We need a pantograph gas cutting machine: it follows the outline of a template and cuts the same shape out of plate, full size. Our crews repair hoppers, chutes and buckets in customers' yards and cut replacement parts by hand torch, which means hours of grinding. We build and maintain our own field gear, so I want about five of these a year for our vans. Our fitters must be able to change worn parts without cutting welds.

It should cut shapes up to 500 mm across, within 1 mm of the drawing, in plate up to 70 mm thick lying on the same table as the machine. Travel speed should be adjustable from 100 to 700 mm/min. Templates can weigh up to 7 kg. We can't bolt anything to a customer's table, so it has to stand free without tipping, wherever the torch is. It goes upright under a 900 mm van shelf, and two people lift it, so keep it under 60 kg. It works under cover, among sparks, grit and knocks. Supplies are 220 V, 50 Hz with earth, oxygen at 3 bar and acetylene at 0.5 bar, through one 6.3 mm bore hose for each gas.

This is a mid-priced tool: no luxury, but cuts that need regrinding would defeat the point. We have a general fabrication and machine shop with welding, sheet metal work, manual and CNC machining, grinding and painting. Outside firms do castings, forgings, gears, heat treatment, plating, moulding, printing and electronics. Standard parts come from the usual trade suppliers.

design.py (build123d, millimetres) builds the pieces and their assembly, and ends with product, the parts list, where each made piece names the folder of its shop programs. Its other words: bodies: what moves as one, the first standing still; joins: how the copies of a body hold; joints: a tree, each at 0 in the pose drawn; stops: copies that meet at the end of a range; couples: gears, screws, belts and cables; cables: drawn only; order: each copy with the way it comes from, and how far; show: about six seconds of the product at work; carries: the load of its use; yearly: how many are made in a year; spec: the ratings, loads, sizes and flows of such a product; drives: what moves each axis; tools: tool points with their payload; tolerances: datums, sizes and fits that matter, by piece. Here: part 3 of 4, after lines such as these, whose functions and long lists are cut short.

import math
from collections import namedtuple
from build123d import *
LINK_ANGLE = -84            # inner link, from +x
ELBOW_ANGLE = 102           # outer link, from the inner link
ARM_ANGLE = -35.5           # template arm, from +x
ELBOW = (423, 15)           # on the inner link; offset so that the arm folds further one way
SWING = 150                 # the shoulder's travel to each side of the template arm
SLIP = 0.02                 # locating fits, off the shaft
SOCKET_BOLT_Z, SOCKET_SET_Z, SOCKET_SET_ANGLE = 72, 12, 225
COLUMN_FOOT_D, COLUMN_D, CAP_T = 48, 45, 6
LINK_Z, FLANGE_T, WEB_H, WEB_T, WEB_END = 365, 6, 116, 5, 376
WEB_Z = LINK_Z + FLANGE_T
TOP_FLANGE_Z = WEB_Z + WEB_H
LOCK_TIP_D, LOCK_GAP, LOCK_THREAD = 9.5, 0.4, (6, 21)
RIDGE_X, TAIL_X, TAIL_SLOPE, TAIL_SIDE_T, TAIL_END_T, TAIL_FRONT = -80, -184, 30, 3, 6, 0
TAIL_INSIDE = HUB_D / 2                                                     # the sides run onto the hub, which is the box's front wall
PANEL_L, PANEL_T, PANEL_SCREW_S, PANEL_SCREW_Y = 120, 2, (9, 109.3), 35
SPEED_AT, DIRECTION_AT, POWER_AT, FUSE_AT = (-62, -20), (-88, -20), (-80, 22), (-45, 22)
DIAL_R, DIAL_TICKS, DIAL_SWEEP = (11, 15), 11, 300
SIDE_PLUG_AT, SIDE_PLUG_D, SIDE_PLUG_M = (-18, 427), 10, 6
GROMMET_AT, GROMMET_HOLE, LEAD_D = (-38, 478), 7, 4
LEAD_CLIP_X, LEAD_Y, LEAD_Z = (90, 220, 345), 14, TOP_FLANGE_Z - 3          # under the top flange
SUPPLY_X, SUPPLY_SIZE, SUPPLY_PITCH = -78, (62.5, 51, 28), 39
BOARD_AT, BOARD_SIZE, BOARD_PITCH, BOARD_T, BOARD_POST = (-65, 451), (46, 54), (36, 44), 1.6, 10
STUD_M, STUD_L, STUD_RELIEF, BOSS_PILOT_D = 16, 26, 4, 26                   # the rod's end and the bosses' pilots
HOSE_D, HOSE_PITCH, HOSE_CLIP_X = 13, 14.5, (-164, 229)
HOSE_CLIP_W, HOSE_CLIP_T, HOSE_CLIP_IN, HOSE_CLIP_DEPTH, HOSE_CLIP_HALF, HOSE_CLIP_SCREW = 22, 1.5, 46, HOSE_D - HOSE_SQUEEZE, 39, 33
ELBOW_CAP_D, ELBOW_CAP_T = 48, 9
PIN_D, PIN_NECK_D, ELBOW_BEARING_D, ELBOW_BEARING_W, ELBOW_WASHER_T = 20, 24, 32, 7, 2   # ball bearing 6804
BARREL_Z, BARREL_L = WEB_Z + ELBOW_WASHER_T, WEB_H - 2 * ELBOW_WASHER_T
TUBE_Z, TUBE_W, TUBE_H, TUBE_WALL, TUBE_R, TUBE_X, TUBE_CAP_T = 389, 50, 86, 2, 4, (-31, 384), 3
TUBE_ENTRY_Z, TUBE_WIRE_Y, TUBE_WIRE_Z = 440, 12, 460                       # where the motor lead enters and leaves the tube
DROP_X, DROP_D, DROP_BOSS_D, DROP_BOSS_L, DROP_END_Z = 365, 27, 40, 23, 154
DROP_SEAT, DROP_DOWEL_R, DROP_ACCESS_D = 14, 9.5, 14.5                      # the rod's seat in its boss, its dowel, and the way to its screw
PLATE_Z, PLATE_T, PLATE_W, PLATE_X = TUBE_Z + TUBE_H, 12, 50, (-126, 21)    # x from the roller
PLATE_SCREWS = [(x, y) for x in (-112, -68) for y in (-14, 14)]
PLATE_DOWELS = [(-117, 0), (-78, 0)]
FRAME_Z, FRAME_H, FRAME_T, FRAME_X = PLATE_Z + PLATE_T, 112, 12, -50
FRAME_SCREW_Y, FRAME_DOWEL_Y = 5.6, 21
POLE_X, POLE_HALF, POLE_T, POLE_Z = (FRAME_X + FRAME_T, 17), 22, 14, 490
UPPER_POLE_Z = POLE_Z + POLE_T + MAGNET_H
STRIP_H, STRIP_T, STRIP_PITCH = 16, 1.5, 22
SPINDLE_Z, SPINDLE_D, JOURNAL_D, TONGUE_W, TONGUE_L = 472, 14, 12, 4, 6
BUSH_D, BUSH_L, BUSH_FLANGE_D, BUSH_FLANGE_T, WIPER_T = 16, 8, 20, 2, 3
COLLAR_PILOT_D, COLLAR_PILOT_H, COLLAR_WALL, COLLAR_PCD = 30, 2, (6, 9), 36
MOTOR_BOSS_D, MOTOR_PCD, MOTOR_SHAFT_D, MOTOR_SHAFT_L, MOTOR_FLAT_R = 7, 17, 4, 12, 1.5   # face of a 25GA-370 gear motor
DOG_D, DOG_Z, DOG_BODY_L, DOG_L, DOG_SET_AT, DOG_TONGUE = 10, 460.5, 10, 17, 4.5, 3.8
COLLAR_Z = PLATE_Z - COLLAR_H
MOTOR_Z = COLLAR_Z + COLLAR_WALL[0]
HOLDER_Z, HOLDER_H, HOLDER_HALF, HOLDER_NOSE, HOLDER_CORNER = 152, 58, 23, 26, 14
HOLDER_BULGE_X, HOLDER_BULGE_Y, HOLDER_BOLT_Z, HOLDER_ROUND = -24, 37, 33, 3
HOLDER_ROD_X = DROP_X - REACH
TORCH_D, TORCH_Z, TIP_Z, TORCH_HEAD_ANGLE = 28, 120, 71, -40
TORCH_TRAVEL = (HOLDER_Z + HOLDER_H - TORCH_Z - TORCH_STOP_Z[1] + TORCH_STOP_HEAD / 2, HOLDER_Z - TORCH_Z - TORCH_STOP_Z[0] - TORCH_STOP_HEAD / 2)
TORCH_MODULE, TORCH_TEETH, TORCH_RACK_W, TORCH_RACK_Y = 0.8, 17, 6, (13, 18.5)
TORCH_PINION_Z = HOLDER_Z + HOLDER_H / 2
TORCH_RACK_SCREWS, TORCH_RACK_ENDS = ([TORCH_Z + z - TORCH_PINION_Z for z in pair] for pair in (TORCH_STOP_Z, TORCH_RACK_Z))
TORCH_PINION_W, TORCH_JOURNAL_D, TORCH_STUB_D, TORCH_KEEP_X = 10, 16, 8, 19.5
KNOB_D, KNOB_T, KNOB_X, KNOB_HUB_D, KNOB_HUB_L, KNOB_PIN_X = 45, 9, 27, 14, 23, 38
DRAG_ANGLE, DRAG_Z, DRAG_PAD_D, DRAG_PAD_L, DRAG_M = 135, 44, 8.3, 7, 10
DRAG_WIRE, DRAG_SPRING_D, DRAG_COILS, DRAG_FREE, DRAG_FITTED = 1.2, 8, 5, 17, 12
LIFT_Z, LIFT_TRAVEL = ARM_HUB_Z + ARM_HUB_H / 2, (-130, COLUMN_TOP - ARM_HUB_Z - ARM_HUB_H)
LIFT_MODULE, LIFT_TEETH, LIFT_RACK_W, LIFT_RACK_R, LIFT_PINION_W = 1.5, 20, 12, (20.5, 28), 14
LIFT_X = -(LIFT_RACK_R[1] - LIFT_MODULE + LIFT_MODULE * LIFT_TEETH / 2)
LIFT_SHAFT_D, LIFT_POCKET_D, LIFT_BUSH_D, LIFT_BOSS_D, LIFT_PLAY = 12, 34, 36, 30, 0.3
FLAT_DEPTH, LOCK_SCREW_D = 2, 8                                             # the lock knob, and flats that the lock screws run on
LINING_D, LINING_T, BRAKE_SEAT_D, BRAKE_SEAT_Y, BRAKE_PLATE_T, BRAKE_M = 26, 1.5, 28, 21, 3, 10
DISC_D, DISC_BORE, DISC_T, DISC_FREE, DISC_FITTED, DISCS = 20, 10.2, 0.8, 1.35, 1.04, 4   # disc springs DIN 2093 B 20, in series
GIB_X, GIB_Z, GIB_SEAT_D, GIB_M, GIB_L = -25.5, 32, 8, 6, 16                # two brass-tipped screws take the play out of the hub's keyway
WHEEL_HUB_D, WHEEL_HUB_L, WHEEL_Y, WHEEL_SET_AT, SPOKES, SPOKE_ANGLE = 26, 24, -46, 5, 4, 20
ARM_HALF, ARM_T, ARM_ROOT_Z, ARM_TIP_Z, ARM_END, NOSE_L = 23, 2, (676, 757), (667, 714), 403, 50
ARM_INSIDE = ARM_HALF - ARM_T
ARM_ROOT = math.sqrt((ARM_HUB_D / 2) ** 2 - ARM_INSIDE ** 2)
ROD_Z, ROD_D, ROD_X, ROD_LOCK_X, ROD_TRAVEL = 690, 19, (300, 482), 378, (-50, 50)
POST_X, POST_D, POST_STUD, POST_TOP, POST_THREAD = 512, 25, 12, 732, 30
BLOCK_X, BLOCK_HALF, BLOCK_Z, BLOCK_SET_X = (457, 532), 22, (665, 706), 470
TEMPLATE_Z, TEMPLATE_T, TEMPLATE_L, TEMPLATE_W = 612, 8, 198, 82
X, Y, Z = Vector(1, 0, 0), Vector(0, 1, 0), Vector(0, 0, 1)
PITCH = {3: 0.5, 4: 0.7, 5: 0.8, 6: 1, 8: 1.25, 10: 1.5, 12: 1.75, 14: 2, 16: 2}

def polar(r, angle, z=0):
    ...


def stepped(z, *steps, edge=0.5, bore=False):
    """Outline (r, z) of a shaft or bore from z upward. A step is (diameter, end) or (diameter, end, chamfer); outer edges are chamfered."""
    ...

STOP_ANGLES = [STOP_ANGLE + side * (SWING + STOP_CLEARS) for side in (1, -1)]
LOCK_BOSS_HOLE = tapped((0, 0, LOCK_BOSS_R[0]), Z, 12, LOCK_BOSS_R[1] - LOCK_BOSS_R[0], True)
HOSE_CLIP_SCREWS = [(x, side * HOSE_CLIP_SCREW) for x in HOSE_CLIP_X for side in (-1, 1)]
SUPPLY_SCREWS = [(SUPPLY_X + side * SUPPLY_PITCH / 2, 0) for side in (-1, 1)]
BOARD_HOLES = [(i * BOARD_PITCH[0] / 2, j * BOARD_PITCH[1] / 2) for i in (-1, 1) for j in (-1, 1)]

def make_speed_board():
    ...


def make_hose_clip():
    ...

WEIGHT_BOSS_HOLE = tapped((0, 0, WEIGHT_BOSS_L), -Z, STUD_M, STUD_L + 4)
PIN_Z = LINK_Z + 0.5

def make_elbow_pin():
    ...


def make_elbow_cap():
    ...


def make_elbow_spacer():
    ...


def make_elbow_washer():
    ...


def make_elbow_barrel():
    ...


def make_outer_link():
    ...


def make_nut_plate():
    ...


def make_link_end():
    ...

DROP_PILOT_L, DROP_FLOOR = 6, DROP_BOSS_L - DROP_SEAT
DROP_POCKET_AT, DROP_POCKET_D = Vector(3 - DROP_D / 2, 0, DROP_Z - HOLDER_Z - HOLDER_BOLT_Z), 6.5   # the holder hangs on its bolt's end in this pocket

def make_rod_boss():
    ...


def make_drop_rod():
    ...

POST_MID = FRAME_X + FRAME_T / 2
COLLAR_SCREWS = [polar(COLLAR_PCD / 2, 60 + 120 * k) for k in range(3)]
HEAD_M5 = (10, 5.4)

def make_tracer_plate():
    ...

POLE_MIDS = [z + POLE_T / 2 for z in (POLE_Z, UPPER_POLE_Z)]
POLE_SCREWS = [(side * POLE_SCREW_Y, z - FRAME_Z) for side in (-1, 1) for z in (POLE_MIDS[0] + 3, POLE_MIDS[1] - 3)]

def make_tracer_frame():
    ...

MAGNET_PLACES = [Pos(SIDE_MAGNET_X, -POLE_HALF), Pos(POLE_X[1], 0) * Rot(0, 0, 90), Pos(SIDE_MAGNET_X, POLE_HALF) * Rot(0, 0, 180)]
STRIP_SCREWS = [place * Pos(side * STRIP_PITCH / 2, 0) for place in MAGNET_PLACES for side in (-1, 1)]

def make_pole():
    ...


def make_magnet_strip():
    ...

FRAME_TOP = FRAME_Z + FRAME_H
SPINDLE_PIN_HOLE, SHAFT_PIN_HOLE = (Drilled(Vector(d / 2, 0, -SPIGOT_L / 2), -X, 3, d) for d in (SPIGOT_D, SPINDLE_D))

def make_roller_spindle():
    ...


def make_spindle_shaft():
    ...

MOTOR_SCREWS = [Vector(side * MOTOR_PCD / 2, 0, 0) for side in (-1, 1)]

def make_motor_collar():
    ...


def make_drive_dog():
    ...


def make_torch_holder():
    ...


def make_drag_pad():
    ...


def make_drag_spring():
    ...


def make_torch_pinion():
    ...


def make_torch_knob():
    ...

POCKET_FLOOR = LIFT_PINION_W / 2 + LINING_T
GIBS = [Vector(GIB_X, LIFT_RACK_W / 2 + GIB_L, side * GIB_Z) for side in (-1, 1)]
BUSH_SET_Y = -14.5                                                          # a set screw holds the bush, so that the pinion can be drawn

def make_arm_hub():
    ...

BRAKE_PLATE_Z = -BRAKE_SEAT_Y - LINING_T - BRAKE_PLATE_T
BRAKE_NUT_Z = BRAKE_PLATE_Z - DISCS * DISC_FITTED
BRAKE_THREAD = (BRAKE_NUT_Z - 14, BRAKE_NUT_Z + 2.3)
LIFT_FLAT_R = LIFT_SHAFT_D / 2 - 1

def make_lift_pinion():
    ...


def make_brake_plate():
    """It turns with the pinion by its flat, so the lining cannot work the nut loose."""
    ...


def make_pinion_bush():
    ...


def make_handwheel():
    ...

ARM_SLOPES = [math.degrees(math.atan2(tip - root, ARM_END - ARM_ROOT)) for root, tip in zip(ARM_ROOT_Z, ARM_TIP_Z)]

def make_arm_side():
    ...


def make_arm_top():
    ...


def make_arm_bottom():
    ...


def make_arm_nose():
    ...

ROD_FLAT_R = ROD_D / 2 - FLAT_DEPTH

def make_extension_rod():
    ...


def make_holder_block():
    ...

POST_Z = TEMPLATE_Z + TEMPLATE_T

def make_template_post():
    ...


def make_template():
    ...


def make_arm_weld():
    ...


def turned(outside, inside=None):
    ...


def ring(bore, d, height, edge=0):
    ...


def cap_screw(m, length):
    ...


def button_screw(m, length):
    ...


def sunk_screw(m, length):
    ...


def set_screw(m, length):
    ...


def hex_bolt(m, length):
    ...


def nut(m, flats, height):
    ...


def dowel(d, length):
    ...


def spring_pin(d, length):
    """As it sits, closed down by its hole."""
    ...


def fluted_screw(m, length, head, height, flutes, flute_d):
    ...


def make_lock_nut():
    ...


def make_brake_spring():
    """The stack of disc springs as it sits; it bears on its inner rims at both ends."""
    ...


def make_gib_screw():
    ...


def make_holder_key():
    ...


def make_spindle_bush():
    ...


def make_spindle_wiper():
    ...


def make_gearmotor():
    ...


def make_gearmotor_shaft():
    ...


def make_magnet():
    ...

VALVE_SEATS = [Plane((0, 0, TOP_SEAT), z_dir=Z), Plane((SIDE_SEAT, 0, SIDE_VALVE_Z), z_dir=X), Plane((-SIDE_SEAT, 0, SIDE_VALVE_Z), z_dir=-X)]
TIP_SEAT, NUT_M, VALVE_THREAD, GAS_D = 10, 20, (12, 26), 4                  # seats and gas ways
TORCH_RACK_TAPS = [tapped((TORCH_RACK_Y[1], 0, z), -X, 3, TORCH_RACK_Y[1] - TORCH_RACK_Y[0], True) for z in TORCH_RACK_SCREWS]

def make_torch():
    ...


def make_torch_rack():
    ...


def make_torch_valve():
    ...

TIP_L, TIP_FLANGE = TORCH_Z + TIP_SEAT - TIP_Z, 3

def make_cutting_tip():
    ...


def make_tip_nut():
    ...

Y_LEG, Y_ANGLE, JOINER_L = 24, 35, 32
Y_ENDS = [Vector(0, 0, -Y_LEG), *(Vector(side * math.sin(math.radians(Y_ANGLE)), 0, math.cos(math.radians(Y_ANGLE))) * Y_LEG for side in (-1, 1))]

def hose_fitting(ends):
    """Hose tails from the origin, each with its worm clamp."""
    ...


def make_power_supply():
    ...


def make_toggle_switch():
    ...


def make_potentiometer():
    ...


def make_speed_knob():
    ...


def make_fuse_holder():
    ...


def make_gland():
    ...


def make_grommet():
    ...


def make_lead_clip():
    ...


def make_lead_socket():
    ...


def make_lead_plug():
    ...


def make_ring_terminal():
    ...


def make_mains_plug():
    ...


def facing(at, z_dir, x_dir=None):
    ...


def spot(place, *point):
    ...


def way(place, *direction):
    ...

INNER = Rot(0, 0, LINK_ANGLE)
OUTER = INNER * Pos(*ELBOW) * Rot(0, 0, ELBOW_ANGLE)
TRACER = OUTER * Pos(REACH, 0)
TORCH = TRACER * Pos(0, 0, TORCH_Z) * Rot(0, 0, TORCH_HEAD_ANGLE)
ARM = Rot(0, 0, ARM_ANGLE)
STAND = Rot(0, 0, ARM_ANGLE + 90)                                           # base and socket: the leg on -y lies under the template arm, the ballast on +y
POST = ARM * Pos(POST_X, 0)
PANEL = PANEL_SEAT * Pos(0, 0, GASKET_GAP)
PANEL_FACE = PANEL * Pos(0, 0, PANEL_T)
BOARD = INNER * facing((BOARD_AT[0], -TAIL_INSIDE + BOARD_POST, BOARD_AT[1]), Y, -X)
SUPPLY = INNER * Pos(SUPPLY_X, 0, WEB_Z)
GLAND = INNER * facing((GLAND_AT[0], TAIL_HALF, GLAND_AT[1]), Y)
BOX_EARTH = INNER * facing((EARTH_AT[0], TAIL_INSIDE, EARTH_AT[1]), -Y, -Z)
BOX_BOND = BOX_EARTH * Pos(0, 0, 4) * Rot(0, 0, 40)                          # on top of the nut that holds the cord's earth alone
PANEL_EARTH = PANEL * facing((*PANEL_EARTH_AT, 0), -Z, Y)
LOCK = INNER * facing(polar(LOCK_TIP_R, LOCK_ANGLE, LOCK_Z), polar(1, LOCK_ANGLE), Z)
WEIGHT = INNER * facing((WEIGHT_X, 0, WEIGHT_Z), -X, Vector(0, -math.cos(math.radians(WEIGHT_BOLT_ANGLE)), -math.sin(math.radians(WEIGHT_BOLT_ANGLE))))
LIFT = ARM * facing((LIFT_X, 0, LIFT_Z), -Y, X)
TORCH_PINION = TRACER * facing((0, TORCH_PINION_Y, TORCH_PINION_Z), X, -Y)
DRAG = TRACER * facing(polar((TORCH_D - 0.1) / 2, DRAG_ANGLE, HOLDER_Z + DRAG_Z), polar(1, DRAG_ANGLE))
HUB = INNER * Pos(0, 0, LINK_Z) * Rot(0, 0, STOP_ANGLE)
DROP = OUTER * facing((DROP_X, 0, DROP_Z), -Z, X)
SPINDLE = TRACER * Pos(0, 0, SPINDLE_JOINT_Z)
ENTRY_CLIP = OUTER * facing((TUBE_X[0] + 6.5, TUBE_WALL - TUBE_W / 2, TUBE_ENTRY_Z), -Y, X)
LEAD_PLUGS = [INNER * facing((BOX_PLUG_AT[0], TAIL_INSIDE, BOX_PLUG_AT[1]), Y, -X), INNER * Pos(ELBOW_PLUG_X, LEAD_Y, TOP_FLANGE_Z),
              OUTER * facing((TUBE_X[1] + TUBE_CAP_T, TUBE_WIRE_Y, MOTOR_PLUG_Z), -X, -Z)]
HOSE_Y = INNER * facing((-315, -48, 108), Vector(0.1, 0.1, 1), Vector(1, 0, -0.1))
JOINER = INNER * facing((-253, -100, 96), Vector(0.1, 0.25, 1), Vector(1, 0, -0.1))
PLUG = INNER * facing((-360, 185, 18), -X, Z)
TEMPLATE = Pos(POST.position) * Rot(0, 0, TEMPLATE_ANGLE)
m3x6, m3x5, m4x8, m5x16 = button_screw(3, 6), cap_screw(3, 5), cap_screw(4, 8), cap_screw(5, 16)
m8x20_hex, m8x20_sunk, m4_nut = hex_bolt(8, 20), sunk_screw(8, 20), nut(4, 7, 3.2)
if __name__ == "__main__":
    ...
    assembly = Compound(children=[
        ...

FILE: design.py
        PANEL_FACE * Pos(*POWER_AT) * make_toggle_switch(),  # Power stop switch-1
        PANEL_FACE * Pos(*DIRECTION_AT) * make_toggle_switch(),  # Direction switch-1
        PANEL_FACE * Pos(*SPEED_AT) * make_potentiometer(),  # Speed potentiometer-1
        PANEL_FACE * Pos(*SPEED_AT) * turned(stepped(-6, (6, 12))),  # Potentiometer shaft-1
        PANEL_FACE * Pos(*SPEED_AT) * make_speed_knob(),  # Speed knob-1
        *[PANEL_FACE * Pos(*p) * s for s in [nut(6, 8, 1.6)] for p in (POWER_AT, DIRECTION_AT)],  # Switch nut
        PANEL_FACE * Pos(*SPEED_AT) * nut(7, 10, 2),  # Potentiometer nut-1
        PANEL * Pos(*FUSE_AT, -3) * nut(12, 15, 3),  # Fuse holder nut-1
        PANEL_FACE * Pos(*FUSE_AT) * make_fuse_holder(),  # Fuse holder-1
        *[e * facing((0, 0, -t), -Z) * s for s in [button_screw(4, 12)] for e, t in ((BOX_EARTH, TAIL_SIDE_T), (PANEL_EARTH, PANEL_T))],  # Earth screw
        *[e * s for s in [make_ring_terminal()] for e in (BOX_EARTH, PANEL_EARTH, BOX_BOND)],  # Earth terminal
        *[e * Pos(0, 0, 0.8) * m4_nut for e in (BOX_EARTH, PANEL_EARTH, BOX_BOND)],  # Earth nut
        SUPPLY * make_power_supply(),  # Power supply-1
        *[INNER * facing((*p, LINK_Z), -Z) * s for s in [sunk_screw(3, 10)] for p in SUPPLY_SCREWS],  # Supply screw
        BOARD * make_speed_board(),  # Speed board-1
        *[BOARD * Pos(*p, -BOARD_POST) * s for s in [nut(3, 5.5, BOARD_POST)] for p in BOARD_HOLES],  # Board post
        *[BOARD * Pos(*p, BOARD_T) * m3x6 for p in BOARD_HOLES],  # Board screw
        *[BOARD * facing((*p, -BOARD_POST - TAIL_SIDE_T), -Z) * s for s in [sunk_screw(3, 8)] for p in BOARD_HOLES],  # Post screw
        GLAND * make_gland(),  # Cord gland-1
        GLAND * Pos(0, 0, -TAIL_SIDE_T - 5) * nut(16, 20, 5),  # Gland nut-1
        PLUG * make_mains_plug(),  # Mains plug-1
        *[place * s for s in [make_grommet()] for place in (INNER * facing((GROMMET_AT[0], TAIL_INSIDE, GROMMET_AT[1]), Y), OUTER * facing((TUBE_X[1], TUBE_WIRE_Y, TUBE_WIRE_Z), X))],  # Grommet
        *[place * s for s in [make_lead_clip()] for place in (*(INNER * Pos(x, LEAD_Y, TOP_FLANGE_Z) for x in LEAD_CLIP_X), ENTRY_CLIP)],  # Lead clip
        *[place * s for s in [make_lead_socket()] for place in LEAD_PLUGS],  # Lead socket
        *[place * s for s in [make_lead_plug()] for place in LEAD_PLUGS],  # Lead plug
        *[INNER * Pos(x, 0, LINK_Z) * s for s in [make_hose_clip()] for x in HOSE_CLIP_X],  # Hose clip
        *[INNER * facing((*p, LINK_Z - HOSE_CLIP_T), -Z) * m4x8 for p in HOSE_CLIP_SCREWS],  # Clip screw
        HOSE_Y * hose_fitting(Y_ENDS),  # Oxygen Y piece-1
        JOINER * hose_fitting([Z * JOINER_L / 2, -Z * JOINER_L / 2]),  # Fuel hose joiner-1
        OUTER * Pos(0, 0, PIN_Z) * make_elbow_pin(),  # Elbow pin-1
        OUTER * facing((0, 0, LINK_Z), -Z) * make_elbow_cap(),  # Elbow cap-1
        OUTER * facing((0, 0, LINK_Z - ELBOW_CAP_T), -Z) * m8x20_sunk,  # Elbow screw-1
        OUTER * Pos(0, 0, WEB_Z) * make_elbow_washer(),  # Elbow washer-1
        OUTER * Pos(0, 0, BARREL_Z + ELBOW_BEARING_W) * make_elbow_spacer(),  # Elbow spacer-1
        *[OUTER * Pos(0, 0, BARREL_Z + z) * s for s in [ring(PIN_D, 23.8, ELBOW_BEARING_W)] for z in (0, BARREL_L - ELBOW_BEARING_W)],  # Elbow bearing inner ring
        *[OUTER * Pos(0, 0, BARREL_Z + z) * s for s in [ring(24.4, ELBOW_BEARING_D, ELBOW_BEARING_W, 0.3)] for z in (0, BARREL_L - ELBOW_BEARING_W)],  # Elbow bearing outer ring
        OUTER * Pos(0, 0, BARREL_Z) * make_elbow_barrel(),  # Elbow barrel-1
        OUTER * Pos(0, 0, TUBE_Z + TUBE_H / 2) * make_outer_link(),  # Outer link-1
        OUTER * Pos(0, 0, TUBE_Z + TUBE_H - TUBE_WALL) * make_nut_plate(),  # Nut plate-1
        OUTER * facing((TUBE_X[1], 0, TUBE_Z + TUBE_H / 2), X, Y) * make_link_end(),  # Link end-1
        OUTER * facing((DROP_X, 0, TUBE_Z), -Z, X) * make_rod_boss(),  # Rod boss-1
        DROP * make_drop_rod(),  # Drop rod-1
        DROP * Pos(DROP_DOWEL_R, 0, -6) * dowel(4, 12),  # Rod dowel-1
        OUTER * Pos(DROP_X, 0, TUBE_Z + DROP_PILOT_L) * cap_screw(8, 30),  # Rod screw-1
        DROP * make_holder_key(),  # Holder key-1
        TRACER * Pos(0, 0, PLATE_Z) * make_tracer_plate(),  # Tracer plate-1
        *[TRACER * Pos(*p, FRAME_Z - HEAD_M5[1]) * m5x16 for p in PLATE_SCREWS],  # Plate screw
        *[TRACER * Pos(*p, FRAME_Z - 20) * s for s in [dowel(4, 20)] for p in PLATE_DOWELS],  # Plate dowel
        TRACER * Pos(0, 0, FRAME_Z) * make_tracer_frame(),  # Tracer frame-1
        *[TRACER * facing((POST_MID, side * FRAME_SCREW_Y, PLATE_Z + HEAD_M5[1]), -Z) * m5x16 for side in (-1, 1)],  # Frame screw
        *[TRACER * Pos(POST_MID, side * FRAME_DOWEL_Y, FRAME_Z - 7) * s for s in [dowel(4, 12)] for side in (-1, 1)],  # Frame dowel
        TRACER * Pos(0, 0, POLE_Z + POLE_T) * make_pole(),  # Lower pole-1
        TRACER * facing((0, 0, UPPER_POLE_Z), -Z, X) * make_pole(),  # Upper pole-1
        *[TRACER * facing((FRAME_X + 4.4, y, FRAME_Z + z), -X) * s for s in [cap_screw(4, 12)] for y, z in POLE_SCREWS],  # Pole screw
        *[TRACER * Pos(0, 0, POLE_Z + POLE_T) * place * s for s in [make_magnet()] for place in MAGNET_PLACES],  # Magnet

        *[TRACER * place * facing((0, 0, z), -Y, x) * s for s in [make_magnet_strip()] for z, x in zip(POLE_MIDS, (X, -X)) for place in MAGNET_PLACES],  # Magnet strip
        *[TRACER * place * facing((0, -STRIP_T, z), -Y) * m3x6 for z in POLE_MIDS for place in STRIP_SCREWS],  # Strip screw
        *[TRACER * facing((0, 0, z), up) * s for s in [make_spindle_bush()] for z, up in ((FRAME_Z, Z), (FRAME_Z + FRAME_H - FRAME_T, -Z))],  # Spindle bush
        TRACER * Pos(0, 0, FRAME_TOP - WIPER_T) * make_spindle_wiper(),  # Spindle wiper-1
        SPINDLE * make_roller_spindle(),  # Roller spindle-1
        SPINDLE * make_spindle_shaft(),  # Spindle shaft-1
        SPINDLE * facing(SHAFT_PIN_HOLE.at, -X) * spring_pin(3, SPINDLE_D),  # Spindle pin-1
        TRACER * Pos(0, 0, COLLAR_Z) * make_motor_collar(),  # Motor collar-1
        *[TRACER * facing(p + Z * (COLLAR_Z + 6), -Z) * s for s in [cap_screw(3, 25)] for p in COLLAR_SCREWS],  # Collar screw
        TRACER * Pos(0, 0, MOTOR_Z) * make_gearmotor(),  # Gearmotor-1
        TRACER * Pos(0, 0, MOTOR_Z) * make_gearmotor_shaft(),  # Gearmotor shaft-1
        *[TRACER * Pos(p + Z * (COLLAR_Z + COLLAR_WALL[1])) * s for s in [cap_screw(3, 6)] for p in MOTOR_SCREWS],  # Motor screw
        TRACER * Pos(0, 0, DOG_Z) * make_drive_dog(),  # Drive dog-1
        TRACER * facing((MOTOR_FLAT_R + 3, 0, DOG_Z + DOG_SET_AT), X) * set_screw(3, 3),  # Dog set screw-1
        TRACER * Pos(0, 0, HOLDER_Z) * make_torch_holder(),  # Torch holder-1
        TRACER * facing((HOLDER_ROD_X + DROP_POCKET_AT.X - 25, 0, HOLDER_Z + HOLDER_BOLT_Z), -X) * hex_bolt(6, 25),  # Holder bolt-1
        TRACER * facing((0, -(TORCH_D - 0.1) / 2 - 12, TORCH_PINION_Z - 4), -Y) * fluted_screw(6, 12, 17, 9, 12, 2),  # Torch lock screw-1
        DRAG * make_drag_pad(),  # Drag pad-1
        DRAG * Pos(0, 0, DRAG_PAD_L) * make_drag_spring(),  # Drag spring-1
        DRAG * Pos(0, 0, DRAG_PAD_L + DRAG_FITTED + 10) * set_screw(DRAG_M, 10),  # Drag screw-1
        TORCH_PINION * make_torch_pinion(),  # Torch pinion-1
        TRACER * facing((TORCH_KEEP_X, HOLDER_BULGE_Y, TORCH_PINION_Z), Y) * button_screw(4, 6),  # Pinion keeper screw-1
        TORCH_PINION * Pos(0, 0, KNOB_X) * make_torch_knob(),  # Torch knob-1
        TORCH_PINION * facing((-KNOB_HUB_D / 2, 0, KNOB_PIN_X), X) * spring_pin(3, KNOB_HUB_D),  # Knob pin-1
        TORCH * make_torch(),  # Torch-1
        *[TORCH * Location(seat) * s for s in [make_torch_valve()] for seat in VALVE_SEATS],  # Torch valve
        TORCH * Pos(0, 0, TIP_SEAT) * make_cutting_tip(),  # Cutting tip-1
        TORCH * make_tip_nut(),  # Tip nut-1
        TRACER * Pos(0, 0, TORCH_PINION_Z) * Rot(0, 0, 90) * make_torch_rack(),  # Torch rack-1
        *[TRACER * facing((0, TORCH_RACK_Y[1], TORCH_PINION_Z + z), Y) * m3x5 for z in TORCH_RACK_SCREWS],  # Torch rack screw
        ARM * Pos(0, 0, LIFT_Z) * make_arm_hub(),  # Arm hub-1
        LIFT * make_lift_pinion(),  # Lift pinion-1
        *[LIFT * Pos(0, 0, z) * s for s in [ring(LIFT_SHAFT_D + 0.2, LINING_D, LINING_T)] for z in (-POCKET_FLOOR, -BRAKE_SEAT_Y - LINING_T)],  # Friction washer
        LIFT * Pos(0, 0, BRAKE_PLATE_Z) * make_brake_plate(),  # Brake plate-1
        LIFT * Pos(0, 0, BRAKE_NUT_Z) * make_brake_spring(),  # Brake spring-1
        LIFT * facing((0, 0, BRAKE_NUT_Z), -Z) * make_lock_nut(),  # Brake nut-1
        *[ARM * facing(at + Z * LIFT_Z, Y) * s for s in [make_gib_screw()] for at in GIBS],  # Gib screw
        LIFT * make_pinion_bush(),  # Pinion bush-1
        ARM * facing((LIFT_X - (LIFT_BUSH_D - SLIP) / 2 - 5, BUSH_SET_Y, LIFT_Z), -X) * set_screw(4, 5),  # Bush set screw-1
        LIFT * Pos(0, 0, -WHEEL_Y) * make_handwheel(),  # Handwheel-1
        LIFT * facing((0, LIFT_FLAT_R + 8, -WHEEL_Y + WHEEL_SET_AT), Y) * set_screw(5, 8),  # Handwheel set screw-1
        ARM * facing((0, COLUMN_D / 2 - FLAT_DEPTH + 20, LIFT_Z), Y) * fluted_screw(LOCK_SCREW_D, 20, 32, 20, 6, 10),  # Lift lock knob-1
        *[ARM * facing((0, y, ROD_Z), -Y, X) * s for s in [make_arm_side()] for y in (-ARM_INSIDE, ARM_HALF)],  # Arm side
        *[ARM * facing((0, 0, sum(ARM_ROOT_Z) / 2), Z * side, X) * s for s in [make_arm_weld()] for side in (-1, 1)],  # Arm weld
        ARM * Pos(ARM_ROOT, 0, ARM_ROOT_Z[1]) * Rot(0, -ARM_SLOPES[1], 0) * Pos(0, 0, -ARM_T) * make_arm_top(),  # Arm top-1
        ARM * Pos(ARM_ROOT, 0, ARM_ROOT_Z[0]) * Rot(0, -ARM_SLOPES[0], 0) * make_arm_bottom(),  # Arm bottom-1
        ARM * Pos(0, 0, ROD_Z) * make_arm_nose(),  # Arm nose-1
        ARM * facing((ROD_LOCK_X, 0, ROD_Z - ROD_FLAT_R - 16), -Z) * cap_screw(LOCK_SCREW_D, 16),  # Reach lock screw-1
        ARM * facing((0, 0, ROD_Z), X, -Z) * make_extension_rod(),  # Extension rod-1
        POST * Pos(0, 0, BLOCK_Z[0]) * make_holder_block(),  # Holder block-1
        ARM * facing((BLOCK_SET_X, 0, ROD_Z - ROD_FLAT_R - 16), -Z) * set_screw(6, 16),  # Block set screw-1
        POST * Pos(0, 0, POST_Z) * make_template_post(),  # Template post-1
        POST * Pos(0, 0, BLOCK_Z[1]) * ring(13, 30, 6, 0.5),  # Post washer-1
        POST * Pos(0, 0, BLOCK_Z[1] + 6) * nut(POST_STUD, 18, 10.8),  # Post nut-1
        TEMPLATE * Pos(0, 0, TEMPLATE_Z) * make_template(),  # Template-1
        POST * facing((0, 0, TEMPLATE_Z), -Z) * m8x20_sunk,  # Template screw-1
    ])

# ================================================================ the product
RED, BLACK, BRIGHT, PALE = "#e8261c paint", "black paint", "steel", "aluminium"
S235, C45, ALU = "mild steel S235", "steel C45", "aluminium 6061-T6"
TORCH_UNIT = "machine cutting torch, three hoses, 28 mm barrel with its module 0.8 rack, needle valves and 9/16-18 hose tails"
MOTOR_UNIT = "DC gear motor 25GA-370, 12 V 5 W, 226:1, 26 rpm, 0.4 N m, with suppression capacitor"
SHOULDER_UNIT = "deep-groove ball bearing 6909-2Z C3 45x68x12"
POT_UNIT = "potentiometer 16 mm 100 kOhm linear"
PLUG_UNIT = "latching keyed two-pole wire connector JST SM, 3 A"


def made(name, material, finish, **more):
    return name, {"folder": name.lower().replace(" ", "_"), "material": material, "finish": finish, **more}


def bought(name, what, **more):
    return name, {"bought": what, **more}


def thread(male, d, start, end, pitch=None):
    return {"male": male, "d": d, "pitch": pitch or PITCH[d], "from": list(start), "to": list(end)}


def female(*holes):
    return [thread(False, h.tap, h.at, h.at + h.along * h.tap_depth) for h in holes]


def bushing(d, pitch):
    return [thread(True, d, (0, 0, -PANEL_T), (0, 0, 4), pitch)]


def copies(name, *numbers):
    return [f"{name}-{k}" for k in (numbers if len(numbers) != 1 else range(1, numbers[0] + 1))]


def ones(*names):
    return [f"{name}-1" for name in names]


def put(what, place=Location(), direction=Z, travel=30, **more):
    return {"put": [what] if isinstance(what, str) else what, "from": way(place, *direction), "travel": travel, **more}


def threaded(what, *ways):
    """A step whose way out is several straight moves, each (place, vector)."""
    return {"put": [what], "path": [way(place, *move) for place, move in ways]}


def first(*what):
    return {"put": list(what)}


def on(body, place, point, direction):
    return [body, spot(place, *point), way(place, *Vector(direction).normalized())]


def run(body, place, *points):
    """Points of a hose or lead, each heading from the one before to the one after."""
    points = [Vector(p) for p in points]
    return [on(body, place, p, points[min(k + 1, len(points) - 1)] - points[max(k - 1, 0)]) for k, p in enumerate(points)]


def lead(d, finish, *through):
    return {"d": d, "finish": finish, "through": list(through)}


def wire(finish, *through, d=1.6):
    return lead(d, f"{finish} plastic", *(on("inner link", *t) for t in through))


PIECES = dict([
    made("Base", S235, BLACK), made("Ballast", S235, BLACK), made("Socket", S235, BLACK), made("Column", C45, "#cdbb8c steel"), made("Column cap", S235, "#cdbb8c steel"),
    made("Column plug", S235, BRIGHT), made("Column rack", C45, BRIGHT), made("Shoulder sleeve", S235, BRIGHT),
    made("Shoulder hub", S235, RED), made("Lock boss", S235, RED, threads=female(LOCK_BOSS_HOLE)),
    made("Lock screw", C45, "blackened steel", threads=[thread(True, 12, (0, 0, LOCK_THREAD[0]), (0, 0, LOCK_THREAD[1]))]), made("Lock bar", S235, "blackened steel"),
    made("Bottom flange", S235, RED), made("Top flange", S235, RED), made("Web", S235, RED),
    made("Tail board side", S235, RED), made("Tail cord side", S235, RED), made("Tail end", S235, RED), made("Panel bar", S235, RED),
    made("Weight boss", S235, RED, threads=female(WEIGHT_BOSS_HOLE)), made("Counterweight", S235, RED),
    made("Weight rod", S235, "blackened steel", threads=[thread(True, STUD_M, (0, 0, -STUD_RELIEF), (0, 0, -STUD_L))]),
    made("Control panel", "aluminium 5052-H32", PALE), made("Panel gasket", "foam", "black rubber"), made("Speed board", "FR4", "green"), made("Hose clip", "aluminium 5052-H32", PALE),
    made("Elbow pin", C45, RED), made("Elbow cap", S235, RED), made("Elbow washer", S235, BRIGHT), made("Elbow spacer", S235, BRIGHT),
    made("Elbow barrel", S235, RED), made("Outer link", S235, RED), made("Nut plate", S235, RED), made("Link end", S235, RED),
    made("Rod boss", S235, RED), made("Drop rod", S235, "blackened steel"),
    made("Tracer plate", ALU, PALE), made("Tracer frame", ALU, PALE), *(made(name, S235, "blackened steel", folder="pole") for name in ("Lower pole", "Upper pole")),
    made("Magnet strip", "stainless steel 304", "stainless steel"), made("Spindle shaft", "stainless steel 304", "stainless steel"),
    made("Roller spindle", "case-hardening steel 16MnCr5", BRIGHT), made("Motor collar", ALU, PALE), made("Drive dog", C45, BRIGHT),
    made("Torch holder", ALU, "#77747c paint"), made("Torch pinion", C45, BRIGHT), made("Torch knob", ALU, PALE),
    made("Drag pad", "phosphor bronze", "bronze"), made("Drag spring", "spring steel", BRIGHT),
    made("Arm hub", S235, RED), made("Lift pinion", C45, BRIGHT, threads=[thread(True, BRAKE_M, *((0, 0, z) for z in BRAKE_THREAD))]), made("Brake plate", S235, BRIGHT),
    made("Pinion bush", "phosphor bronze", RED), made("Handwheel", ALU, "#9a8a80 paint"),
    made("Arm side", S235, RED), made("Arm top", S235, RED), made("Arm bottom", S235, RED), made("Arm nose", S235, RED),
    made("Extension rod", C45, BRIGHT), made("Holder block", ALU, BLACK), made("Template post", S235, "blackened steel"), made("Template", S235, "#c9a77c steel"),
    bought("Levelling screw", "ISO4017 M14x50", finish="brass"), bought("Socket screw", "ISO4762 M8x30"), bought("Ballast screw", "ISO4762 M8x30"),
    bought("Column pin", "slotted spring pin ISO 8752 8x20", material="spring steel", finish=BRIGHT), bought("Column bolt", "ISO4017 M8x20", finish="blackened steel"),
    bought("Column set screw", "ISO4026 M8x35"), bought("Cap bolt", "ISO4017 M8x20"), bought("Column rack screw", "ISO4762 M4x8"), bought("Stop pin", "ISO2338 8x16"),
    bought("Shoulder bearing inner ring", SHOULDER_UNIT, material="bearing steel 100Cr6", finish=BRIGHT, grams=45),
    bought("Shoulder bearing outer ring", SHOULDER_UNIT, material="bearing steel 100Cr6", finish=BRIGHT, grams=85),
    bought("Stop screw", "ISO4762 M8x12", finish="blackened steel"),
    bought("Snap ring", "snap ring SW 45 for a shaft", material="spring steel", finish="blackened steel", grams=4, flexible=True),
    *(bought(name, "filler wire G3Si1, laid as a 4 mm MIG fillet", material=S235, finish=RED) for name in ("Web weld", "Hub weld", "Arm weld")),
    bought("Side plug", "blanking plug M6 with hexagon socket", material="steel", finish=RED, grams=2, threads=[thread(True, SIDE_PLUG_M, (0, 0, 0), (0, 0, -TAIL_SIDE_T - 1))]),
    bought("Circlip", "circlip DIN 472 68x2.5", material="spring steel", finish="blackened steel", grams=18, flexible=True),
    bought("Weight bolt", "ISO4017 M8x50"), bought("Panel screw", "ISO4762 M4x8", finish="blackened steel"), bought("Clip screw", "ISO4762 M4x8"),
    bought("Power stop switch", "latching toggle switch DPDT on-on 250 V 3 A", material="bakelite", finish="black plastic", grams=6, threads=bushing(6, 0.75)),
    bought("Direction switch", "toggle switch DPDT on-off-on 28 V 5 A", material="bakelite", finish="black plastic", grams=6, threads=bushing(6, 0.75)),
    bought("Speed potentiometer", POT_UNIT, material="steel", finish="zinc steel", grams=7, threads=bushing(7, 0.75)),
    bought("Potentiometer shaft", POT_UNIT, material="aluminium", finish=PALE, grams=1),
    bought("Speed knob", "push-on pointer knob 14 mm for a 6 mm knurled shaft", material="ABS", finish="black plastic", grams=2),
    bought("Fuse holder", "panel fuse holder 5x20 250 V with fuse T 1 A", material="bakelite", finish="black plastic", grams=8, threads=[thread(True, 12, (0, 0, 0), (0, 0, -12), 1)]),
    *(bought(name, f"panel nut M{m}x{pitch}", material="brass", finish="nickel", threads=[thread(False, m, (0, 0, 0), (0, 0, height), pitch)])
      for name, m, pitch, height in (("Switch nut", 6, 0.75, 1.6), ("Potentiometer nut", 7, 0.75, 2), ("Fuse holder nut", 12, 1, 3))),
    bought("Earth screw", "ISO7380 M4x12"), bought("Earth nut", "ISO4032 M4"), bought("Earth terminal", "serrated ring terminal M4 for earth wire", material="copper", finish="tin", grams=1),
    bought("Power supply", "enclosed power supply RS-15-12, 230 V AC to 12 V DC 1.3 A 15 W", material="aluminium", finish="zinc steel", grams=130,
           threads=[thread(False, 3, (side * SUPPLY_PITCH / 2, 0, 0), (side * SUPPLY_PITCH / 2, 0, 5)) for side in (-1, 1)]),
    bought("Supply screw", "ISO10642 M3x10"), bought("Board screw", "ISO7380 M3x6"), bought("Post screw", "ISO10642 M3x8", finish=RED),
    bought("Board post", "hexagon spacer M3x10, female-female", material="brass", finish="brass", grams=2, threads=[thread(False, 3, (0, 0, 0), (0, 0, BOARD_POST))]),
    bought("Cord gland", "cable gland M16x1.5 with strain relief, for 4 to 8 mm", material="PA6", finish="black plastic", grams=7, threads=[thread(True, 16, (0, 0, 0), (0, 0, -8), 1.5)]),
    bought("Gland nut", "gland lock nut M16x1.5", material="brass", finish="nickel", grams=5, threads=[thread(False, 16, (0, 0, 0), (0, 0, 5), 1.5)]),
    bought("Mains plug", "earthed mains plug 250 V 16 A, moulded on its cord", material="PVC", finish="black plastic", grams=45),
    bought("Grommet", "rubber grommet 4x7x3", material="rubber", finish="black rubber", grams=0.3),
    bought("Lead clip", "self-adhesive cable clip for a 4 mm lead", material="PA6", finish="black plastic", grams=0.4),
    *(bought(name, PLUG_UNIT, material="PA6", finish="black plastic", grams=0.8) for name in ("Lead socket", "Lead plug")),
    bought("Oxygen Y piece", "Y hose connector 6.3 mm for oxygen, with three clamps", material="brass", finish="nickel", grams=55),
    bought("Fuel hose joiner", "hose joiner 6.3 mm for fuel gas, with two clamps", material="brass", finish="nickel", grams=35),
    bought("Elbow screw", "ISO10642 M8x20"), bought("Elbow bearing inner ring", "BEARING 6804"), bought("Elbow bearing outer ring", "BEARING 6804"),
    bought("Rod screw", "ISO4762 M8x30"), bought("Rod dowel", "ISO2338 4x12"), bought("Plate dowel", "ISO2338 4x20"),
    bought("Holder key", "parallel key DIN 6885 A 6x6x36", material=C45, finish=BRIGHT, grams=10),
    bought("Plate screw", "ISO4762 M5x16"), bought("Frame screw", "ISO4762 M5x16"), bought("Frame dowel", "ISO2338 4x12"), bought("Pole screw", "ISO4762 M4x12", finish="zinc steel"),
    bought("Magnet", "AlNiCo 5 bar magnet 66x44x6, magnetised along its length", material="alnico", finish="#2a262c paint", grams=126),
    bought("Strip screw", "ISO7380 M3x6", finish="blackened steel"), bought("Collar screw", "ISO4762 M3x25"), bought("Motor screw", "ISO4762 M3x6"),
    bought("Dog set screw", "ISO4026 M3x3"), bought("Spindle pin", "slotted spring pin ISO 8752 3x14", material="spring steel", finish=BRIGHT),
    bought("Spindle bush", "oil-filled sintered bronze flanged bush 12x16x10, flange 20x2", material="sintered bronze", finish="bronze", grams=7),
    bought("Spindle wiper", "sealing ring G 12x16x3", material="rubber NBR", finish="black rubber", grams=0.5),
    bought("Gearmotor", MOTOR_UNIT, material="steel", finish="nickel", grams=98, threads=[thread(False, 3, s, s - Z * 4.5) for s in MOTOR_SCREWS]),
    bought("Gearmotor shaft", MOTOR_UNIT, material="steel", finish=BRIGHT, grams=2),
    bought("Holder bolt", "ISO4017 M6x25", finish="blackened steel"), bought("Pinion keeper screw", "ISO7380 M4x6"), bought("Knob pin", "slotted spring pin ISO 8752 3x14", material="spring steel", finish=BRIGHT),
    bought("Torch lock screw", "knurled thumb screw M6x12", material="steel", finish="blackened steel", grams=15, threads=[thread(True, 6, (0, 0, 0), (0, 0, -12))]),
    bought("Torch", TORCH_UNIT, material="brass", finish="chrome", grams=800,
           threads=[thread(False, NUT_M, (0, 0, 0), (0, 0, TIP_SEAT), 1.5), *(thread(False, 8, *(seat.offset(z).origin for z in VALVE_THREAD), 0.75) for seat in VALVE_SEATS)]),
    bought("Torch rack", TORCH_UNIT, material="brass", finish="brass", grams=35, threads=female(*TORCH_RACK_TAPS)),
    bought("Torch valve", TORCH_UNIT, material="brass", finish="chrome", grams=30, threads=[thread(True, 8, *((0, 0, z) for z in VALVE_THREAD), 0.75)]),
    bought("Cutting tip", "acetylene cutting tip size 1, 1.2 mm bore", material="copper", finish="#2e211c paint", grams=60),
    bought("Tip nut", "cutting tip nut M20x1.5", material="brass", finish="nickel", grams=35, threads=[thread(True, NUT_M, (0, 0, -1), (0, 0, TIP_SEAT - TIP_FLANGE), 1.5)]),
    bought("Torch rack screw", "ISO4762 M3x5"), bought("Handwheel set screw", "ISO4026 M5x8"), bought("Reach lock screw", "ISO4762 M8x16", finish="blackened steel"),
    bought("Bush set screw", "ISO4026 M4x5"), bought("Drag screw", "ISO4026 M10x10"), bought("Brake nut", "ISO7040 M10"),
    bought("Friction washer", "moulded friction lining disc 26x12.2x1.5", material="phenolic laminate", finish="#4a3a2c plastic", grams=1.5),
    bought("Brake spring", f"{DISCS} disc springs DIN 2093 B 20, 20x10.2x0.8, each {DISC_FREE} high when free, in series", material="spring steel", finish="blackened steel", grams=6),
    bought("Gib screw", "set screw M6x16 with brass tip and locking patch", material="steel", finish="blackened steel", grams=3, threads=[thread(True, GIB_M, (0, 0, 0), (0, 0, 2.5 - GIB_L))]),
    bought("Lift lock knob", "star knob 32 mm with screw M8x20", material="steel", finish="black plastic", grams=25, threads=[thread(True, 8, (0, 0, 0), (0, 0, -20))]),
    bought("Block set screw", "ISO4026 M6x16"), bought("Post nut", "ISO4032 M12"), bought("Template screw", "ISO10642 M8x20"),
    bought("Post washer", "thick washer DIN 7349 13x30x6", material="steel", finish="blackened steel", grams=27),
])

INNER_WELDMENT = [*ones("Bottom flange", "Shoulder hub", "Lock boss", "Web", "Top flange", "Tail end", "Weight boss", "Tail board side", "Tail cord side", "Hub weld"),
                  *copies("Panel bar", 2), *copies("Web weld", 4)]
BODIES = {
    "frame": ["Base-1"],
    "inner link": [*INNER_WELDMENT, *copies("Shoulder bearing outer ring", 2), *copies("Panel screw", 4), *copies("Earth screw", 2), *copies("Earth terminal", 3),
                   *copies("Earth nut", 3), *copies("Lead clip", 3), *copies("Supply screw", 2), *copies("Board post", 4), *copies("Board screw", 4), *copies("Post screw", 4), *copies("Hose clip", 2),
                   *copies("Clip screw", 4), *copies("Elbow bearing inner ring", 2), *copies("Switch nut", 2), *copies("Lead socket", 2), *copies("Lead plug", 2),
                   *ones("Potentiometer nut", "Fuse holder nut", "Stop screw", "Side plug", "Panel gasket", "Circlip", "Weight rod", "Counterweight", "Weight bolt", "Control panel", "Power stop switch",
                         "Direction switch", "Speed potentiometer", "Fuse holder", "Power supply", "Speed board", "Cord gland", "Gland nut", "Grommet", "Oxygen Y piece",
                         "Fuel hose joiner", "Elbow pin", "Elbow cap", "Elbow screw", "Elbow washer", "Elbow spacer")],
    "outer link": [*copies("Elbow bearing outer ring", 2), *copies("Plate screw", 4), *copies("Frame screw", 2), *copies("Frame dowel", 2), *copies("Pole screw", 4),
                   *copies("Magnet", 3), *copies("Magnet strip", 6), *copies("Strip screw", 12), *copies("Spindle bush", 2), *copies("Collar screw", 3), *copies("Motor screw", 2),
                   *copies("Plate dowel", 2), "Grommet-2", "Lead clip-4", "Lead socket-3", "Lead plug-3",
                   *ones("Elbow barrel", "Outer link", "Nut plate", "Link end", "Rod boss", "Drop rod", "Tracer plate", "Tracer frame", "Lower pole", "Upper pole", "Motor collar",
                         "Gearmotor", "Torch holder", "Holder bolt", "Torch lock screw", "Pinion keeper screw", "Rod dowel", "Rod screw", "Holder key", "Spindle wiper",
                         "Drag pad", "Drag spring", "Drag screw")],
    "roller": ones("Roller spindle", "Spindle shaft", "Spindle pin", "Drive dog", "Dog set screw", "Gearmotor shaft"),
    "torch": [*ones("Torch", "Cutting tip", "Tip nut", "Torch rack"), *copies("Torch rack screw", 2)],
    "torch knob": ones("Torch pinion", "Torch knob", "Knob pin"),
    "cutting valve": ["Torch valve-1"], "fuel valve": ["Torch valve-2"], "preheat valve": ["Torch valve-3"],
    "template arm": [*ones("Arm hub", "Pinion bush", "Bush set screw", "Lift lock knob", "Arm top", "Arm bottom", "Arm nose", "Reach lock screw"), *copies("Arm side", 2),
                     *copies("Arm weld", 2), *copies("Gib screw", 2)],
    "handwheel": [*ones("Lift pinion", "Handwheel", "Handwheel set screw", "Brake plate", "Brake spring", "Brake nut"), *copies("Friction washer", 2)],
    "template": ones("Extension rod", "Holder block", "Block set screw", "Template post", "Post washer", "Post nut", "Template", "Template screw"),
    "lock handle": ones("Lock screw", "Lock bar"),
    "speed knob": ones("Potentiometer shaft", "Speed knob"),
}

# MIG fillets, unbroken all round the control box; the long seams of the template arm are ground flush. Hidden beads are left undrawn
WELDS = [("Shoulder hub-1", "Bottom flange-1"), ("Shoulder hub-1", "Top flange-1"), ("Web-1", "Shoulder hub-1"), ("Web-1", "Bottom flange-1"), ("Web-1", "Top flange-1"),
         ("Tail end-1", "Bottom flange-1"), ("Weight boss-1", "Tail end-1"), ("Lock boss-1", "Shoulder hub-1"),
         *((side, other) for side in ones("Tail board side", "Tail cord side") for other in (*ones("Bottom flange", "Top flange", "Tail end", "Shoulder hub"), *copies("Panel bar", 2))),
         ("Tail cord side-1", "Lock boss-1"), ("Panel bar-1", "Top flange-1"), ("Panel bar-2", "Tail end-1"),
         *((bead, "Web-1") for bead in copies("Web weld", 4)), ("Hub weld-1", "Shoulder hub-1"), *((bead, "Arm hub-1") for bead in copies("Arm weld", 2)),
         ("Elbow barrel-1", "Outer link-1"), ("Nut plate-1", "Outer link-1"), ("Link end-1", "Outer link-1"), ("Rod boss-1", "Outer link-1"),
         *((side, other) for side in copies("Arm side", 2) for other in ones("Arm hub", "Arm nose", "Arm top", "Arm bottom")), ("Arm top-1", "Arm hub-1"), ("Arm bottom-1", "Arm hub-1")]
# The dowels and stop pins are m6 in reamed holes; the stop pins and the stop, elbow, rod and drag screws also get retaining compound, which isn't listed
PRESSED = [*((c, "Column-1") for c in (*copies("Shoulder bearing inner ring", 2), *copies("Stop pin", 2))), ("Elbow bearing outer ring-1", "Elbow barrel-1"),
           *((c, "Tracer plate-1") for c in (*copies("Frame dowel", 2), *copies("Plate dowel", 2), "Spindle bush-1")),
           *((c, "Tracer frame-1") for c in ("Spindle bush-2", "Spindle wiper-1")), *(("Spindle pin-1", c) for c in ones("Roller spindle", "Spindle shaft")),
           *((c, "Drop rod-1") for c in ones("Rod dowel", "Holder key")), ("Lock bar-1", "Lock screw-1"), ("Knob pin-1", "Torch pinion-1"), ("Knob pin-1", "Torch knob-1"),
           *((c, "Shoulder sleeve-1") for c in copies("Stop pin", 2)), ("Speed knob-1", "Potentiometer shaft-1"),
           *(("Column pin-1", c) for c in ones("Socket", "Column"))]
GLUED = [("Column plug-1", "Column-1"), ("Panel gasket-1", "Control panel-1"), *((c, "Top flange-1") for c in (*copies("Lead clip", 3), "Lead socket-2")),
         ("Lead socket-1", "Tail cord side-1"), ("Lead clip-4", "Outer link-1"), ("Lead socket-3", "Link end-1")]
SNAPPED = [("Circlip-1", "Shoulder hub-1"), ("Snap ring-1", "Column-1"), ("Grommet-1", "Tail cord side-1"), ("Grommet-2", "Link end-1")]
JOINS = [*([*pair, kind] for kind, pairs in (("weld", WELDS), ("press", PRESSED), ("glue", GLUED), ("snap", SNAPPED)) for pair in pairs),
         *([c, "Lower pole-1", "magnet"] for c in copies("Magnet", 3))]

SHOULDER_RANGE = [ARM_ANGLE - LINK_ANGLE + side * SWING for side in (-1, 1)]


def elbow_limit(side):
    """The outer link's side meets the end of the web."""
    x, y = WEB_END - ELBOW[0], side * WEB_T / 2 - ELBOW[1]
    return side * (180 - math.degrees(math.asin(TUBE_W / 2 / math.hypot(x, y)))) + math.degrees(math.atan(y / x)) - ELBOW_ANGLE


ELBOW_RANGE = [elbow_limit(-1), elbow_limit(1)]
LIFT_RATIO = -math.radians(LIFT_MODULE * LIFT_TEETH / 2)        # mm a degree
TORCH_RATIO = -math.radians(TORCH_MODULE * TORCH_TEETH / 2)
CLEAR_OF_ROLLER = {"handwheel": 20 / LIFT_RATIO}


def joint(name, kind, parent, child, place, point, axis=Z, **more):
    return {"name": name, "type": kind, "on": parent, "moves": child, "at": spot(place, *point), "axis": way(place, *axis), **more}


JOINTS = [
    joint("shoulder", "hinge", "frame", "inner link", INNER, (0, 0, WEB_Z + WEB_H / 2), range=SHOULDER_RANGE, after=CLEAR_OF_ROLLER, holds_by="load"),
    joint("elbow", "hinge", "inner link", "outer link", OUTER, (0, 0, WEB_Z + WEB_H / 2), range=ELBOW_RANGE, after=CLEAR_OF_ROLLER, holds_by="load"),
    joint("roller", "hinge", "outer link", "roller", TRACER, (0, 0, FRAME_Z)),
    joint("torch knob", "hinge", "outer link", "torch knob", TORCH_PINION, (0, 0, 0), range=sorted(t / TORCH_RATIO for t in TORCH_TRAVEL), holds_by=ones("Drag pad", "Torch")),
    joint("torch height", "slide", "outer link", "torch", TRACER, (0, 0, TORCH_PINION_Z), range=TORCH_TRAVEL, holds_by=ones("Torch lock screw", "Torch")),
    # Over the tracer the template only rises. It goes lower, to be changed or stowed, once the links are swung aside.
    joint("handwheel", "hinge", "template arm", "handwheel", LIFT, (0, 0, 0), range=sorted(t / LIFT_RATIO for t in LIFT_TRAVEL), after={"shoulder": 100}, holds_by=["Friction washer-2", "Arm hub-1"]),
    joint("template height", "slide", "frame", "template arm", ARM, (0, 0, LIFT_Z), range=LIFT_TRAVEL, after={"shoulder": 100}, holds_by=ones("Lift lock knob", "Column")),
    joint("template reach", "slide", "template arm", "template", ARM, (ROD_LOCK_X, 0, ROD_Z), X, range=ROD_TRAVEL, after=CLEAR_OF_ROLLER, holds_by=ones("Reach lock screw", "Extension rod")),
    joint("shoulder lock", "screw", "inner link", "lock handle", LOCK, (0, 0, 10), pitch=PITCH[12], range=[-360 * LOCK_GAP / PITCH[12], 3240], comes_out=True),
    *(joint(name, "screw", "torch", name, TORCH * Location(seat), (0, 0, 20), pitch=0.75, range=[0, 720], comes_out=True)
      for name, seat in zip(("cutting valve", "fuel valve", "preheat valve"), VALVE_SEATS)),
    joint("speed", "hinge", "inner link", "speed knob", PANEL_FACE, (*SPEED_AT, 0), range=[-DIAL_SWEEP / 2, DIAL_SWEEP / 2], holds_by=ones("Speed potentiometer", "Potentiometer shaft")),
]
STOPS = [{"joint": name, "at": at, "between": pair} for name, at, pair in [
    ("shoulder", SHOULDER_RANGE[0], ["Stop screw-1", "Stop pin-2"]), ("shoulder", SHOULDER_RANGE[1], ["Stop screw-1", "Stop pin-1"]),
    *(("elbow", at, ones("Outer link", "Web")) for at in ELBOW_RANGE),
    ("torch height", TORCH_TRAVEL[0], ["Torch rack screw-2", "Torch holder-1"]), ("torch height", TORCH_TRAVEL[1], ["Torch rack screw-1", "Torch holder-1"]),
    ("template height", LIFT_TRAVEL[0], ones("Arm hub", "Snap ring")), ("template height", LIFT_TRAVEL[1], ones("Arm hub", "Column cap")),
    *(("template reach", at, ones("Reach lock screw", "Extension rod")) for at in ROD_TRAVEL),
    ("shoulder lock", -360 * LOCK_GAP / PITCH[12], ones("Lock screw", "Shoulder sleeve"))]]

WORLD = Location()
ORDER = [
    {"group": "inner link", "steps": [
        first("Bottom flange-1"), put("Shoulder hub-1"), put("Lock boss-1", INNER, Y), put("Web-1", INNER, Y, 60), put("Top flange-1"),
        put(copies("Web weld", 1, 3), INNER, -Y, 50), put(copies("Web weld", 2, 4), INNER, Y, 50), put("Tail end-1"), put("Weight boss-1", INNER, -X),
        put("Tail board side-1", INNER, -Y), put("Hub weld-1", INNER, -Y), put("Tail cord side-1", INNER, Y), put(copies("Panel bar", 2), PANEL)]},
    {"group": "outer link", "steps": [first("Outer link-1"), put("Elbow barrel-1", travel=110), put("Rod boss-1", direction=-Z), put("Nut plate-1", OUTER, X, 85), put("Link end-1", OUTER, X)]},
    {"group": "template arm", "steps": [
        first("Arm hub-1"), put("Arm side-1", ARM, -Y), put("Arm bottom-1", ARM, X), put("Arm top-1"), put("Arm side-2", ARM, Y), put("Arm nose-1", ARM, X),
        put("Arm weld-1", ARM, -Y), put("Arm weld-2", ARM, Y)]},
    {"group": "shoulder", "steps": [
        first("Column-1"), put(ones("Shoulder bearing inner ring", "Shoulder bearing outer ring"), travel=430), put("Shoulder sleeve-1", travel=420),
        *(put(f"Stop pin-{k + 1}", ARM, polar(1, a), 15) for k, a in enumerate(STOP_ANGLES)),
        put(["Shoulder bearing inner ring-2", "Shoulder bearing outer ring-2"], travel=335), put("@inner link", travel=435), put("Circlip-1", direction=-Z, travel=335),
        put("Stop screw-1", HUB, X), put("Snap ring-1", travel=265)]},
    {"group": "lock handle", "steps": [first("Lock screw-1"), put("Lock bar-1", travel=55)]},
    {"group": "board", "steps": [first("Speed board-1"), put(copies("Board post", 4), BOARD, -Z), put(copies("Board screw", 4), BOARD)]},
    {"group": "panel", "steps": [
        first("Control panel-1"), put("Panel gasket-1", PANEL, -Z), put(ones("Power stop switch", "Direction switch"), PANEL, -Z),
        put(ones("Speed potentiometer", "Potentiometer shaft"), PANEL, -Z), put("Fuse holder-1", PANEL, Z, 40),
        put([*copies("Switch nut", 2), "Potentiometer nut-1"], PANEL), put("Fuse holder nut-1", PANEL, -Z, 40), put("Speed knob-1", PANEL),
        put("Earth screw-2", PANEL), put("Earth terminal-2", PANEL, -Z), put("Earth nut-2", PANEL, -Z)]},
    {"group": "rod", "steps": [first("Drop rod-1"), put("Rod dowel-1"), put("Holder key-1", OUTER, X)]},
    {"group": "barrel", "steps": [
        first("@outer link"), put(ones("Elbow bearing inner ring", "Elbow bearing outer ring"), direction=-Z), put("Elbow spacer-1", travel=105),
        put(["Elbow bearing inner ring-2", "Elbow bearing outer ring-2"]), put("Lead clip-4", OUTER, -X), put(["Grommet-2", "Lead socket-3"], OUTER, X)]},
    {"group": "motor and dog", "steps": [first(*ones("Gearmotor", "Gearmotor shaft")), put("Drive dog-1"), put("Dog set screw-1", TRACER, X, 10)]},

    {"group": "motor", "steps": [first("Motor collar-1"), put("@motor and dog", direction=-Z), put(copies("Motor screw", 2))]},
    {"group": "spindle", "steps": [first("Spindle shaft-1"), put("Roller spindle-1"), put("Spindle pin-1", TRACER, X)]},
    {"group": "magnet head", "steps": [
        first("Tracer frame-1"), put("Spindle bush-2", direction=-Z), put("Upper pole-1", direction=-Z, travel=110), put(copies("Pole screw", 2, 4), TRACER, -X),
        put("@spindle", direction=-Z, travel=140), put("Spindle wiper-1"), put("Lower pole-1", direction=-Z, travel=40), put(copies("Pole screw", 1, 3), TRACER, -X),
        *(step for k, place in enumerate(MAGNET_PLACES) for step in (
            put(f"Magnet-{k + 1}", TRACER * place, -Y), put(copies("Magnet strip", k + 1, k + 4), TRACER * place, -Y),
            put(copies("Strip screw", 2 * k + 1, 2 * k + 2, 2 * k + 7, 2 * k + 8), TRACER * place, -Y)))]},
    {"group": "tracer", "steps": [
        first("Tracer plate-1"), put(["Spindle bush-1", *copies("Frame dowel", 2)]), put("@magnet head"), put(copies("Frame screw", 2), direction=-Z),
        put("@motor", direction=-Z), put(copies("Collar screw", 3), direction=-Z)]},
    {"group": "knob", "steps": [first("Torch pinion-1"), put("Torch knob-1", TORCH_PINION), put("Knob pin-1", TORCH_PINION, X)]},
    {"group": "torch", "steps": [
        first("Torch-1", "Torch rack-1", *copies("Torch valve", 3)), put("Cutting tip-1", direction=-Z), put("Tip nut-1", direction=-Z, travel=65), put("Torch rack screw-2", TRACER, Y)]},
    {"group": "holder", "steps": [
        first("Torch holder-1"), put("@torch", travel=145), put("Torch rack screw-1", TRACER, Y), put("@knob", TRACER, X, 45), put("Pinion keeper screw-1", TRACER, Y),
        *(put(c, DRAG, Z, 35) for c in ones("Drag pad", "Drag spring", "Drag screw")), put("Torch lock screw-1", TRACER, -Y)]},
    {"group": "template", "steps": [
        first("Holder block-1"), put("Extension rod-1", ARM, -X), put("Block set screw-1", direction=-Z), put("Template post-1", direction=-Z, travel=70), put("Post washer-1"), put("Post nut-1"),
        put("Template-1", direction=-Z), put("Template screw-1", direction=-Z)]},
    {"group": "template holder", "steps": [first("@template arm"), put("@template", ARM, X, 110), put("Reach lock screw-1", direction=-Z)]},
    {"group": "lift pinion", "steps": [first("Lift pinion-1"), put("Friction washer-1", LIFT, -Z, 45)]},
    {"group": "cap", "steps": [first("Column plug-1"), put("Column cap-1"), put("Cap bolt-1")]},
    first("Base-1"), put(copies("Levelling screw", 4), travel=40), put("Socket-1"), put(copies("Socket screw", 4), direction=-Z),
    put("Ballast-1"), put(copies("Ballast screw", 4), direction=-Z),
    put("@shoulder", travel=125), put("Column bolt-1", STAND, -X), put("Column set screw-1", STAND, polar(1, SOCKET_SET_ANGLE), 45), put("Column pin-1", STAND, X), put("@lock handle", LOCK),
    threaded("Power supply-1", (INNER, Z * 15), (INNER, X * -36), (INNER, Z * 42), (PANEL, Z * 90)), put(copies("Supply screw", 2), direction=-Z),
    threaded("@board", (INNER, Y * 15), (INNER, Z * -15), (INNER, X * -52), (PANEL, Z * 90)), put([*copies("Post screw", 4), "Side plug-1"], INNER, -Y), put("Grommet-1", INNER, Y),
    threaded("Lead socket-1", (INNER, Y * -10), (INNER, X * -35), (INNER, Z * 60)), threaded("Lead plug-1", (INNER, X * -25), (INNER, Z * 60)),
    put([*copies("Lead clip", 3), "Lead socket-2"], direction=-Z), put("Lead plug-2", INNER, X, 10),
    put("Cord gland-1", GLAND), threaded("Gland nut-1", (GLAND, Z * -15), (INNER, X * 15), (INNER, Z * 90)), put("Earth screw-1", BOX_EARTH, -Z),
    *(threaded(c, (BOX_EARTH, Z * 15), (INNER, Z * 70)) for c in (*ones("Earth terminal", "Earth nut"), "Earth terminal-3", "Earth nut-3")),
    put("@panel", PANEL, Z, 45), put(copies("Panel screw", 4), PANEL),
    put("Weight rod-1", INNER, -X), put("Counterweight-1", INNER, -X, 120), put("Weight bolt-1", WEIGHT, X, 45),
    threaded("Elbow washer-1", (INNER, Z * 5), (INNER, X * 50)), threaded("@barrel", (OUTER, Z), (OUTER, X * 70)),
    put("Elbow pin-1", travel=135), put("Elbow cap-1", direction=-Z), put("Elbow screw-1", direction=-Z),
    put("@rod", direction=-Z), put("Rod screw-1", travel=115), put("@tracer", TRACER, X, 130), put(copies("Plate screw", 4)), put("Lead plug-3", direction=-Z, travel=10),
    put("@holder", direction=-Z, travel=60), put("Holder bolt-1", TRACER, -X), put(copies("Plate dowel", 2)),
    put("Column rack-1", ARM, -X), put(copies("Column rack screw", 2), ARM, -X), put("@template holder", travel=135), put(["Lift lock knob-1", *copies("Gib screw", 2)], ARM, Y),
    put("@lift pinion", LIFT, Z, 85), put("Pinion bush-1", LIFT, Z, 70), put("Bush set screw-1", ARM, -X), put("Handwheel-1", LIFT), put("Handwheel set screw-1", LIFT, Y, 12),
    *(put(c, LIFT, -Z) for c in ("Friction washer-2", *ones("Brake plate", "Brake spring", "Brake nut"))),
    put("@cap"),
    put(copies("Hose clip", 2), direction=-Z), put(copies("Clip screw", 4), direction=-Z), put(ones("Oxygen Y piece", "Fuel hose joiner", "Mains plug"), INNER, -X),
]

HOSE_Z, HOSE_DROOP = LINK_Z - HOSE_D / 2, 0.18                              # their weight bends the hoses down as they leave the tail's clip
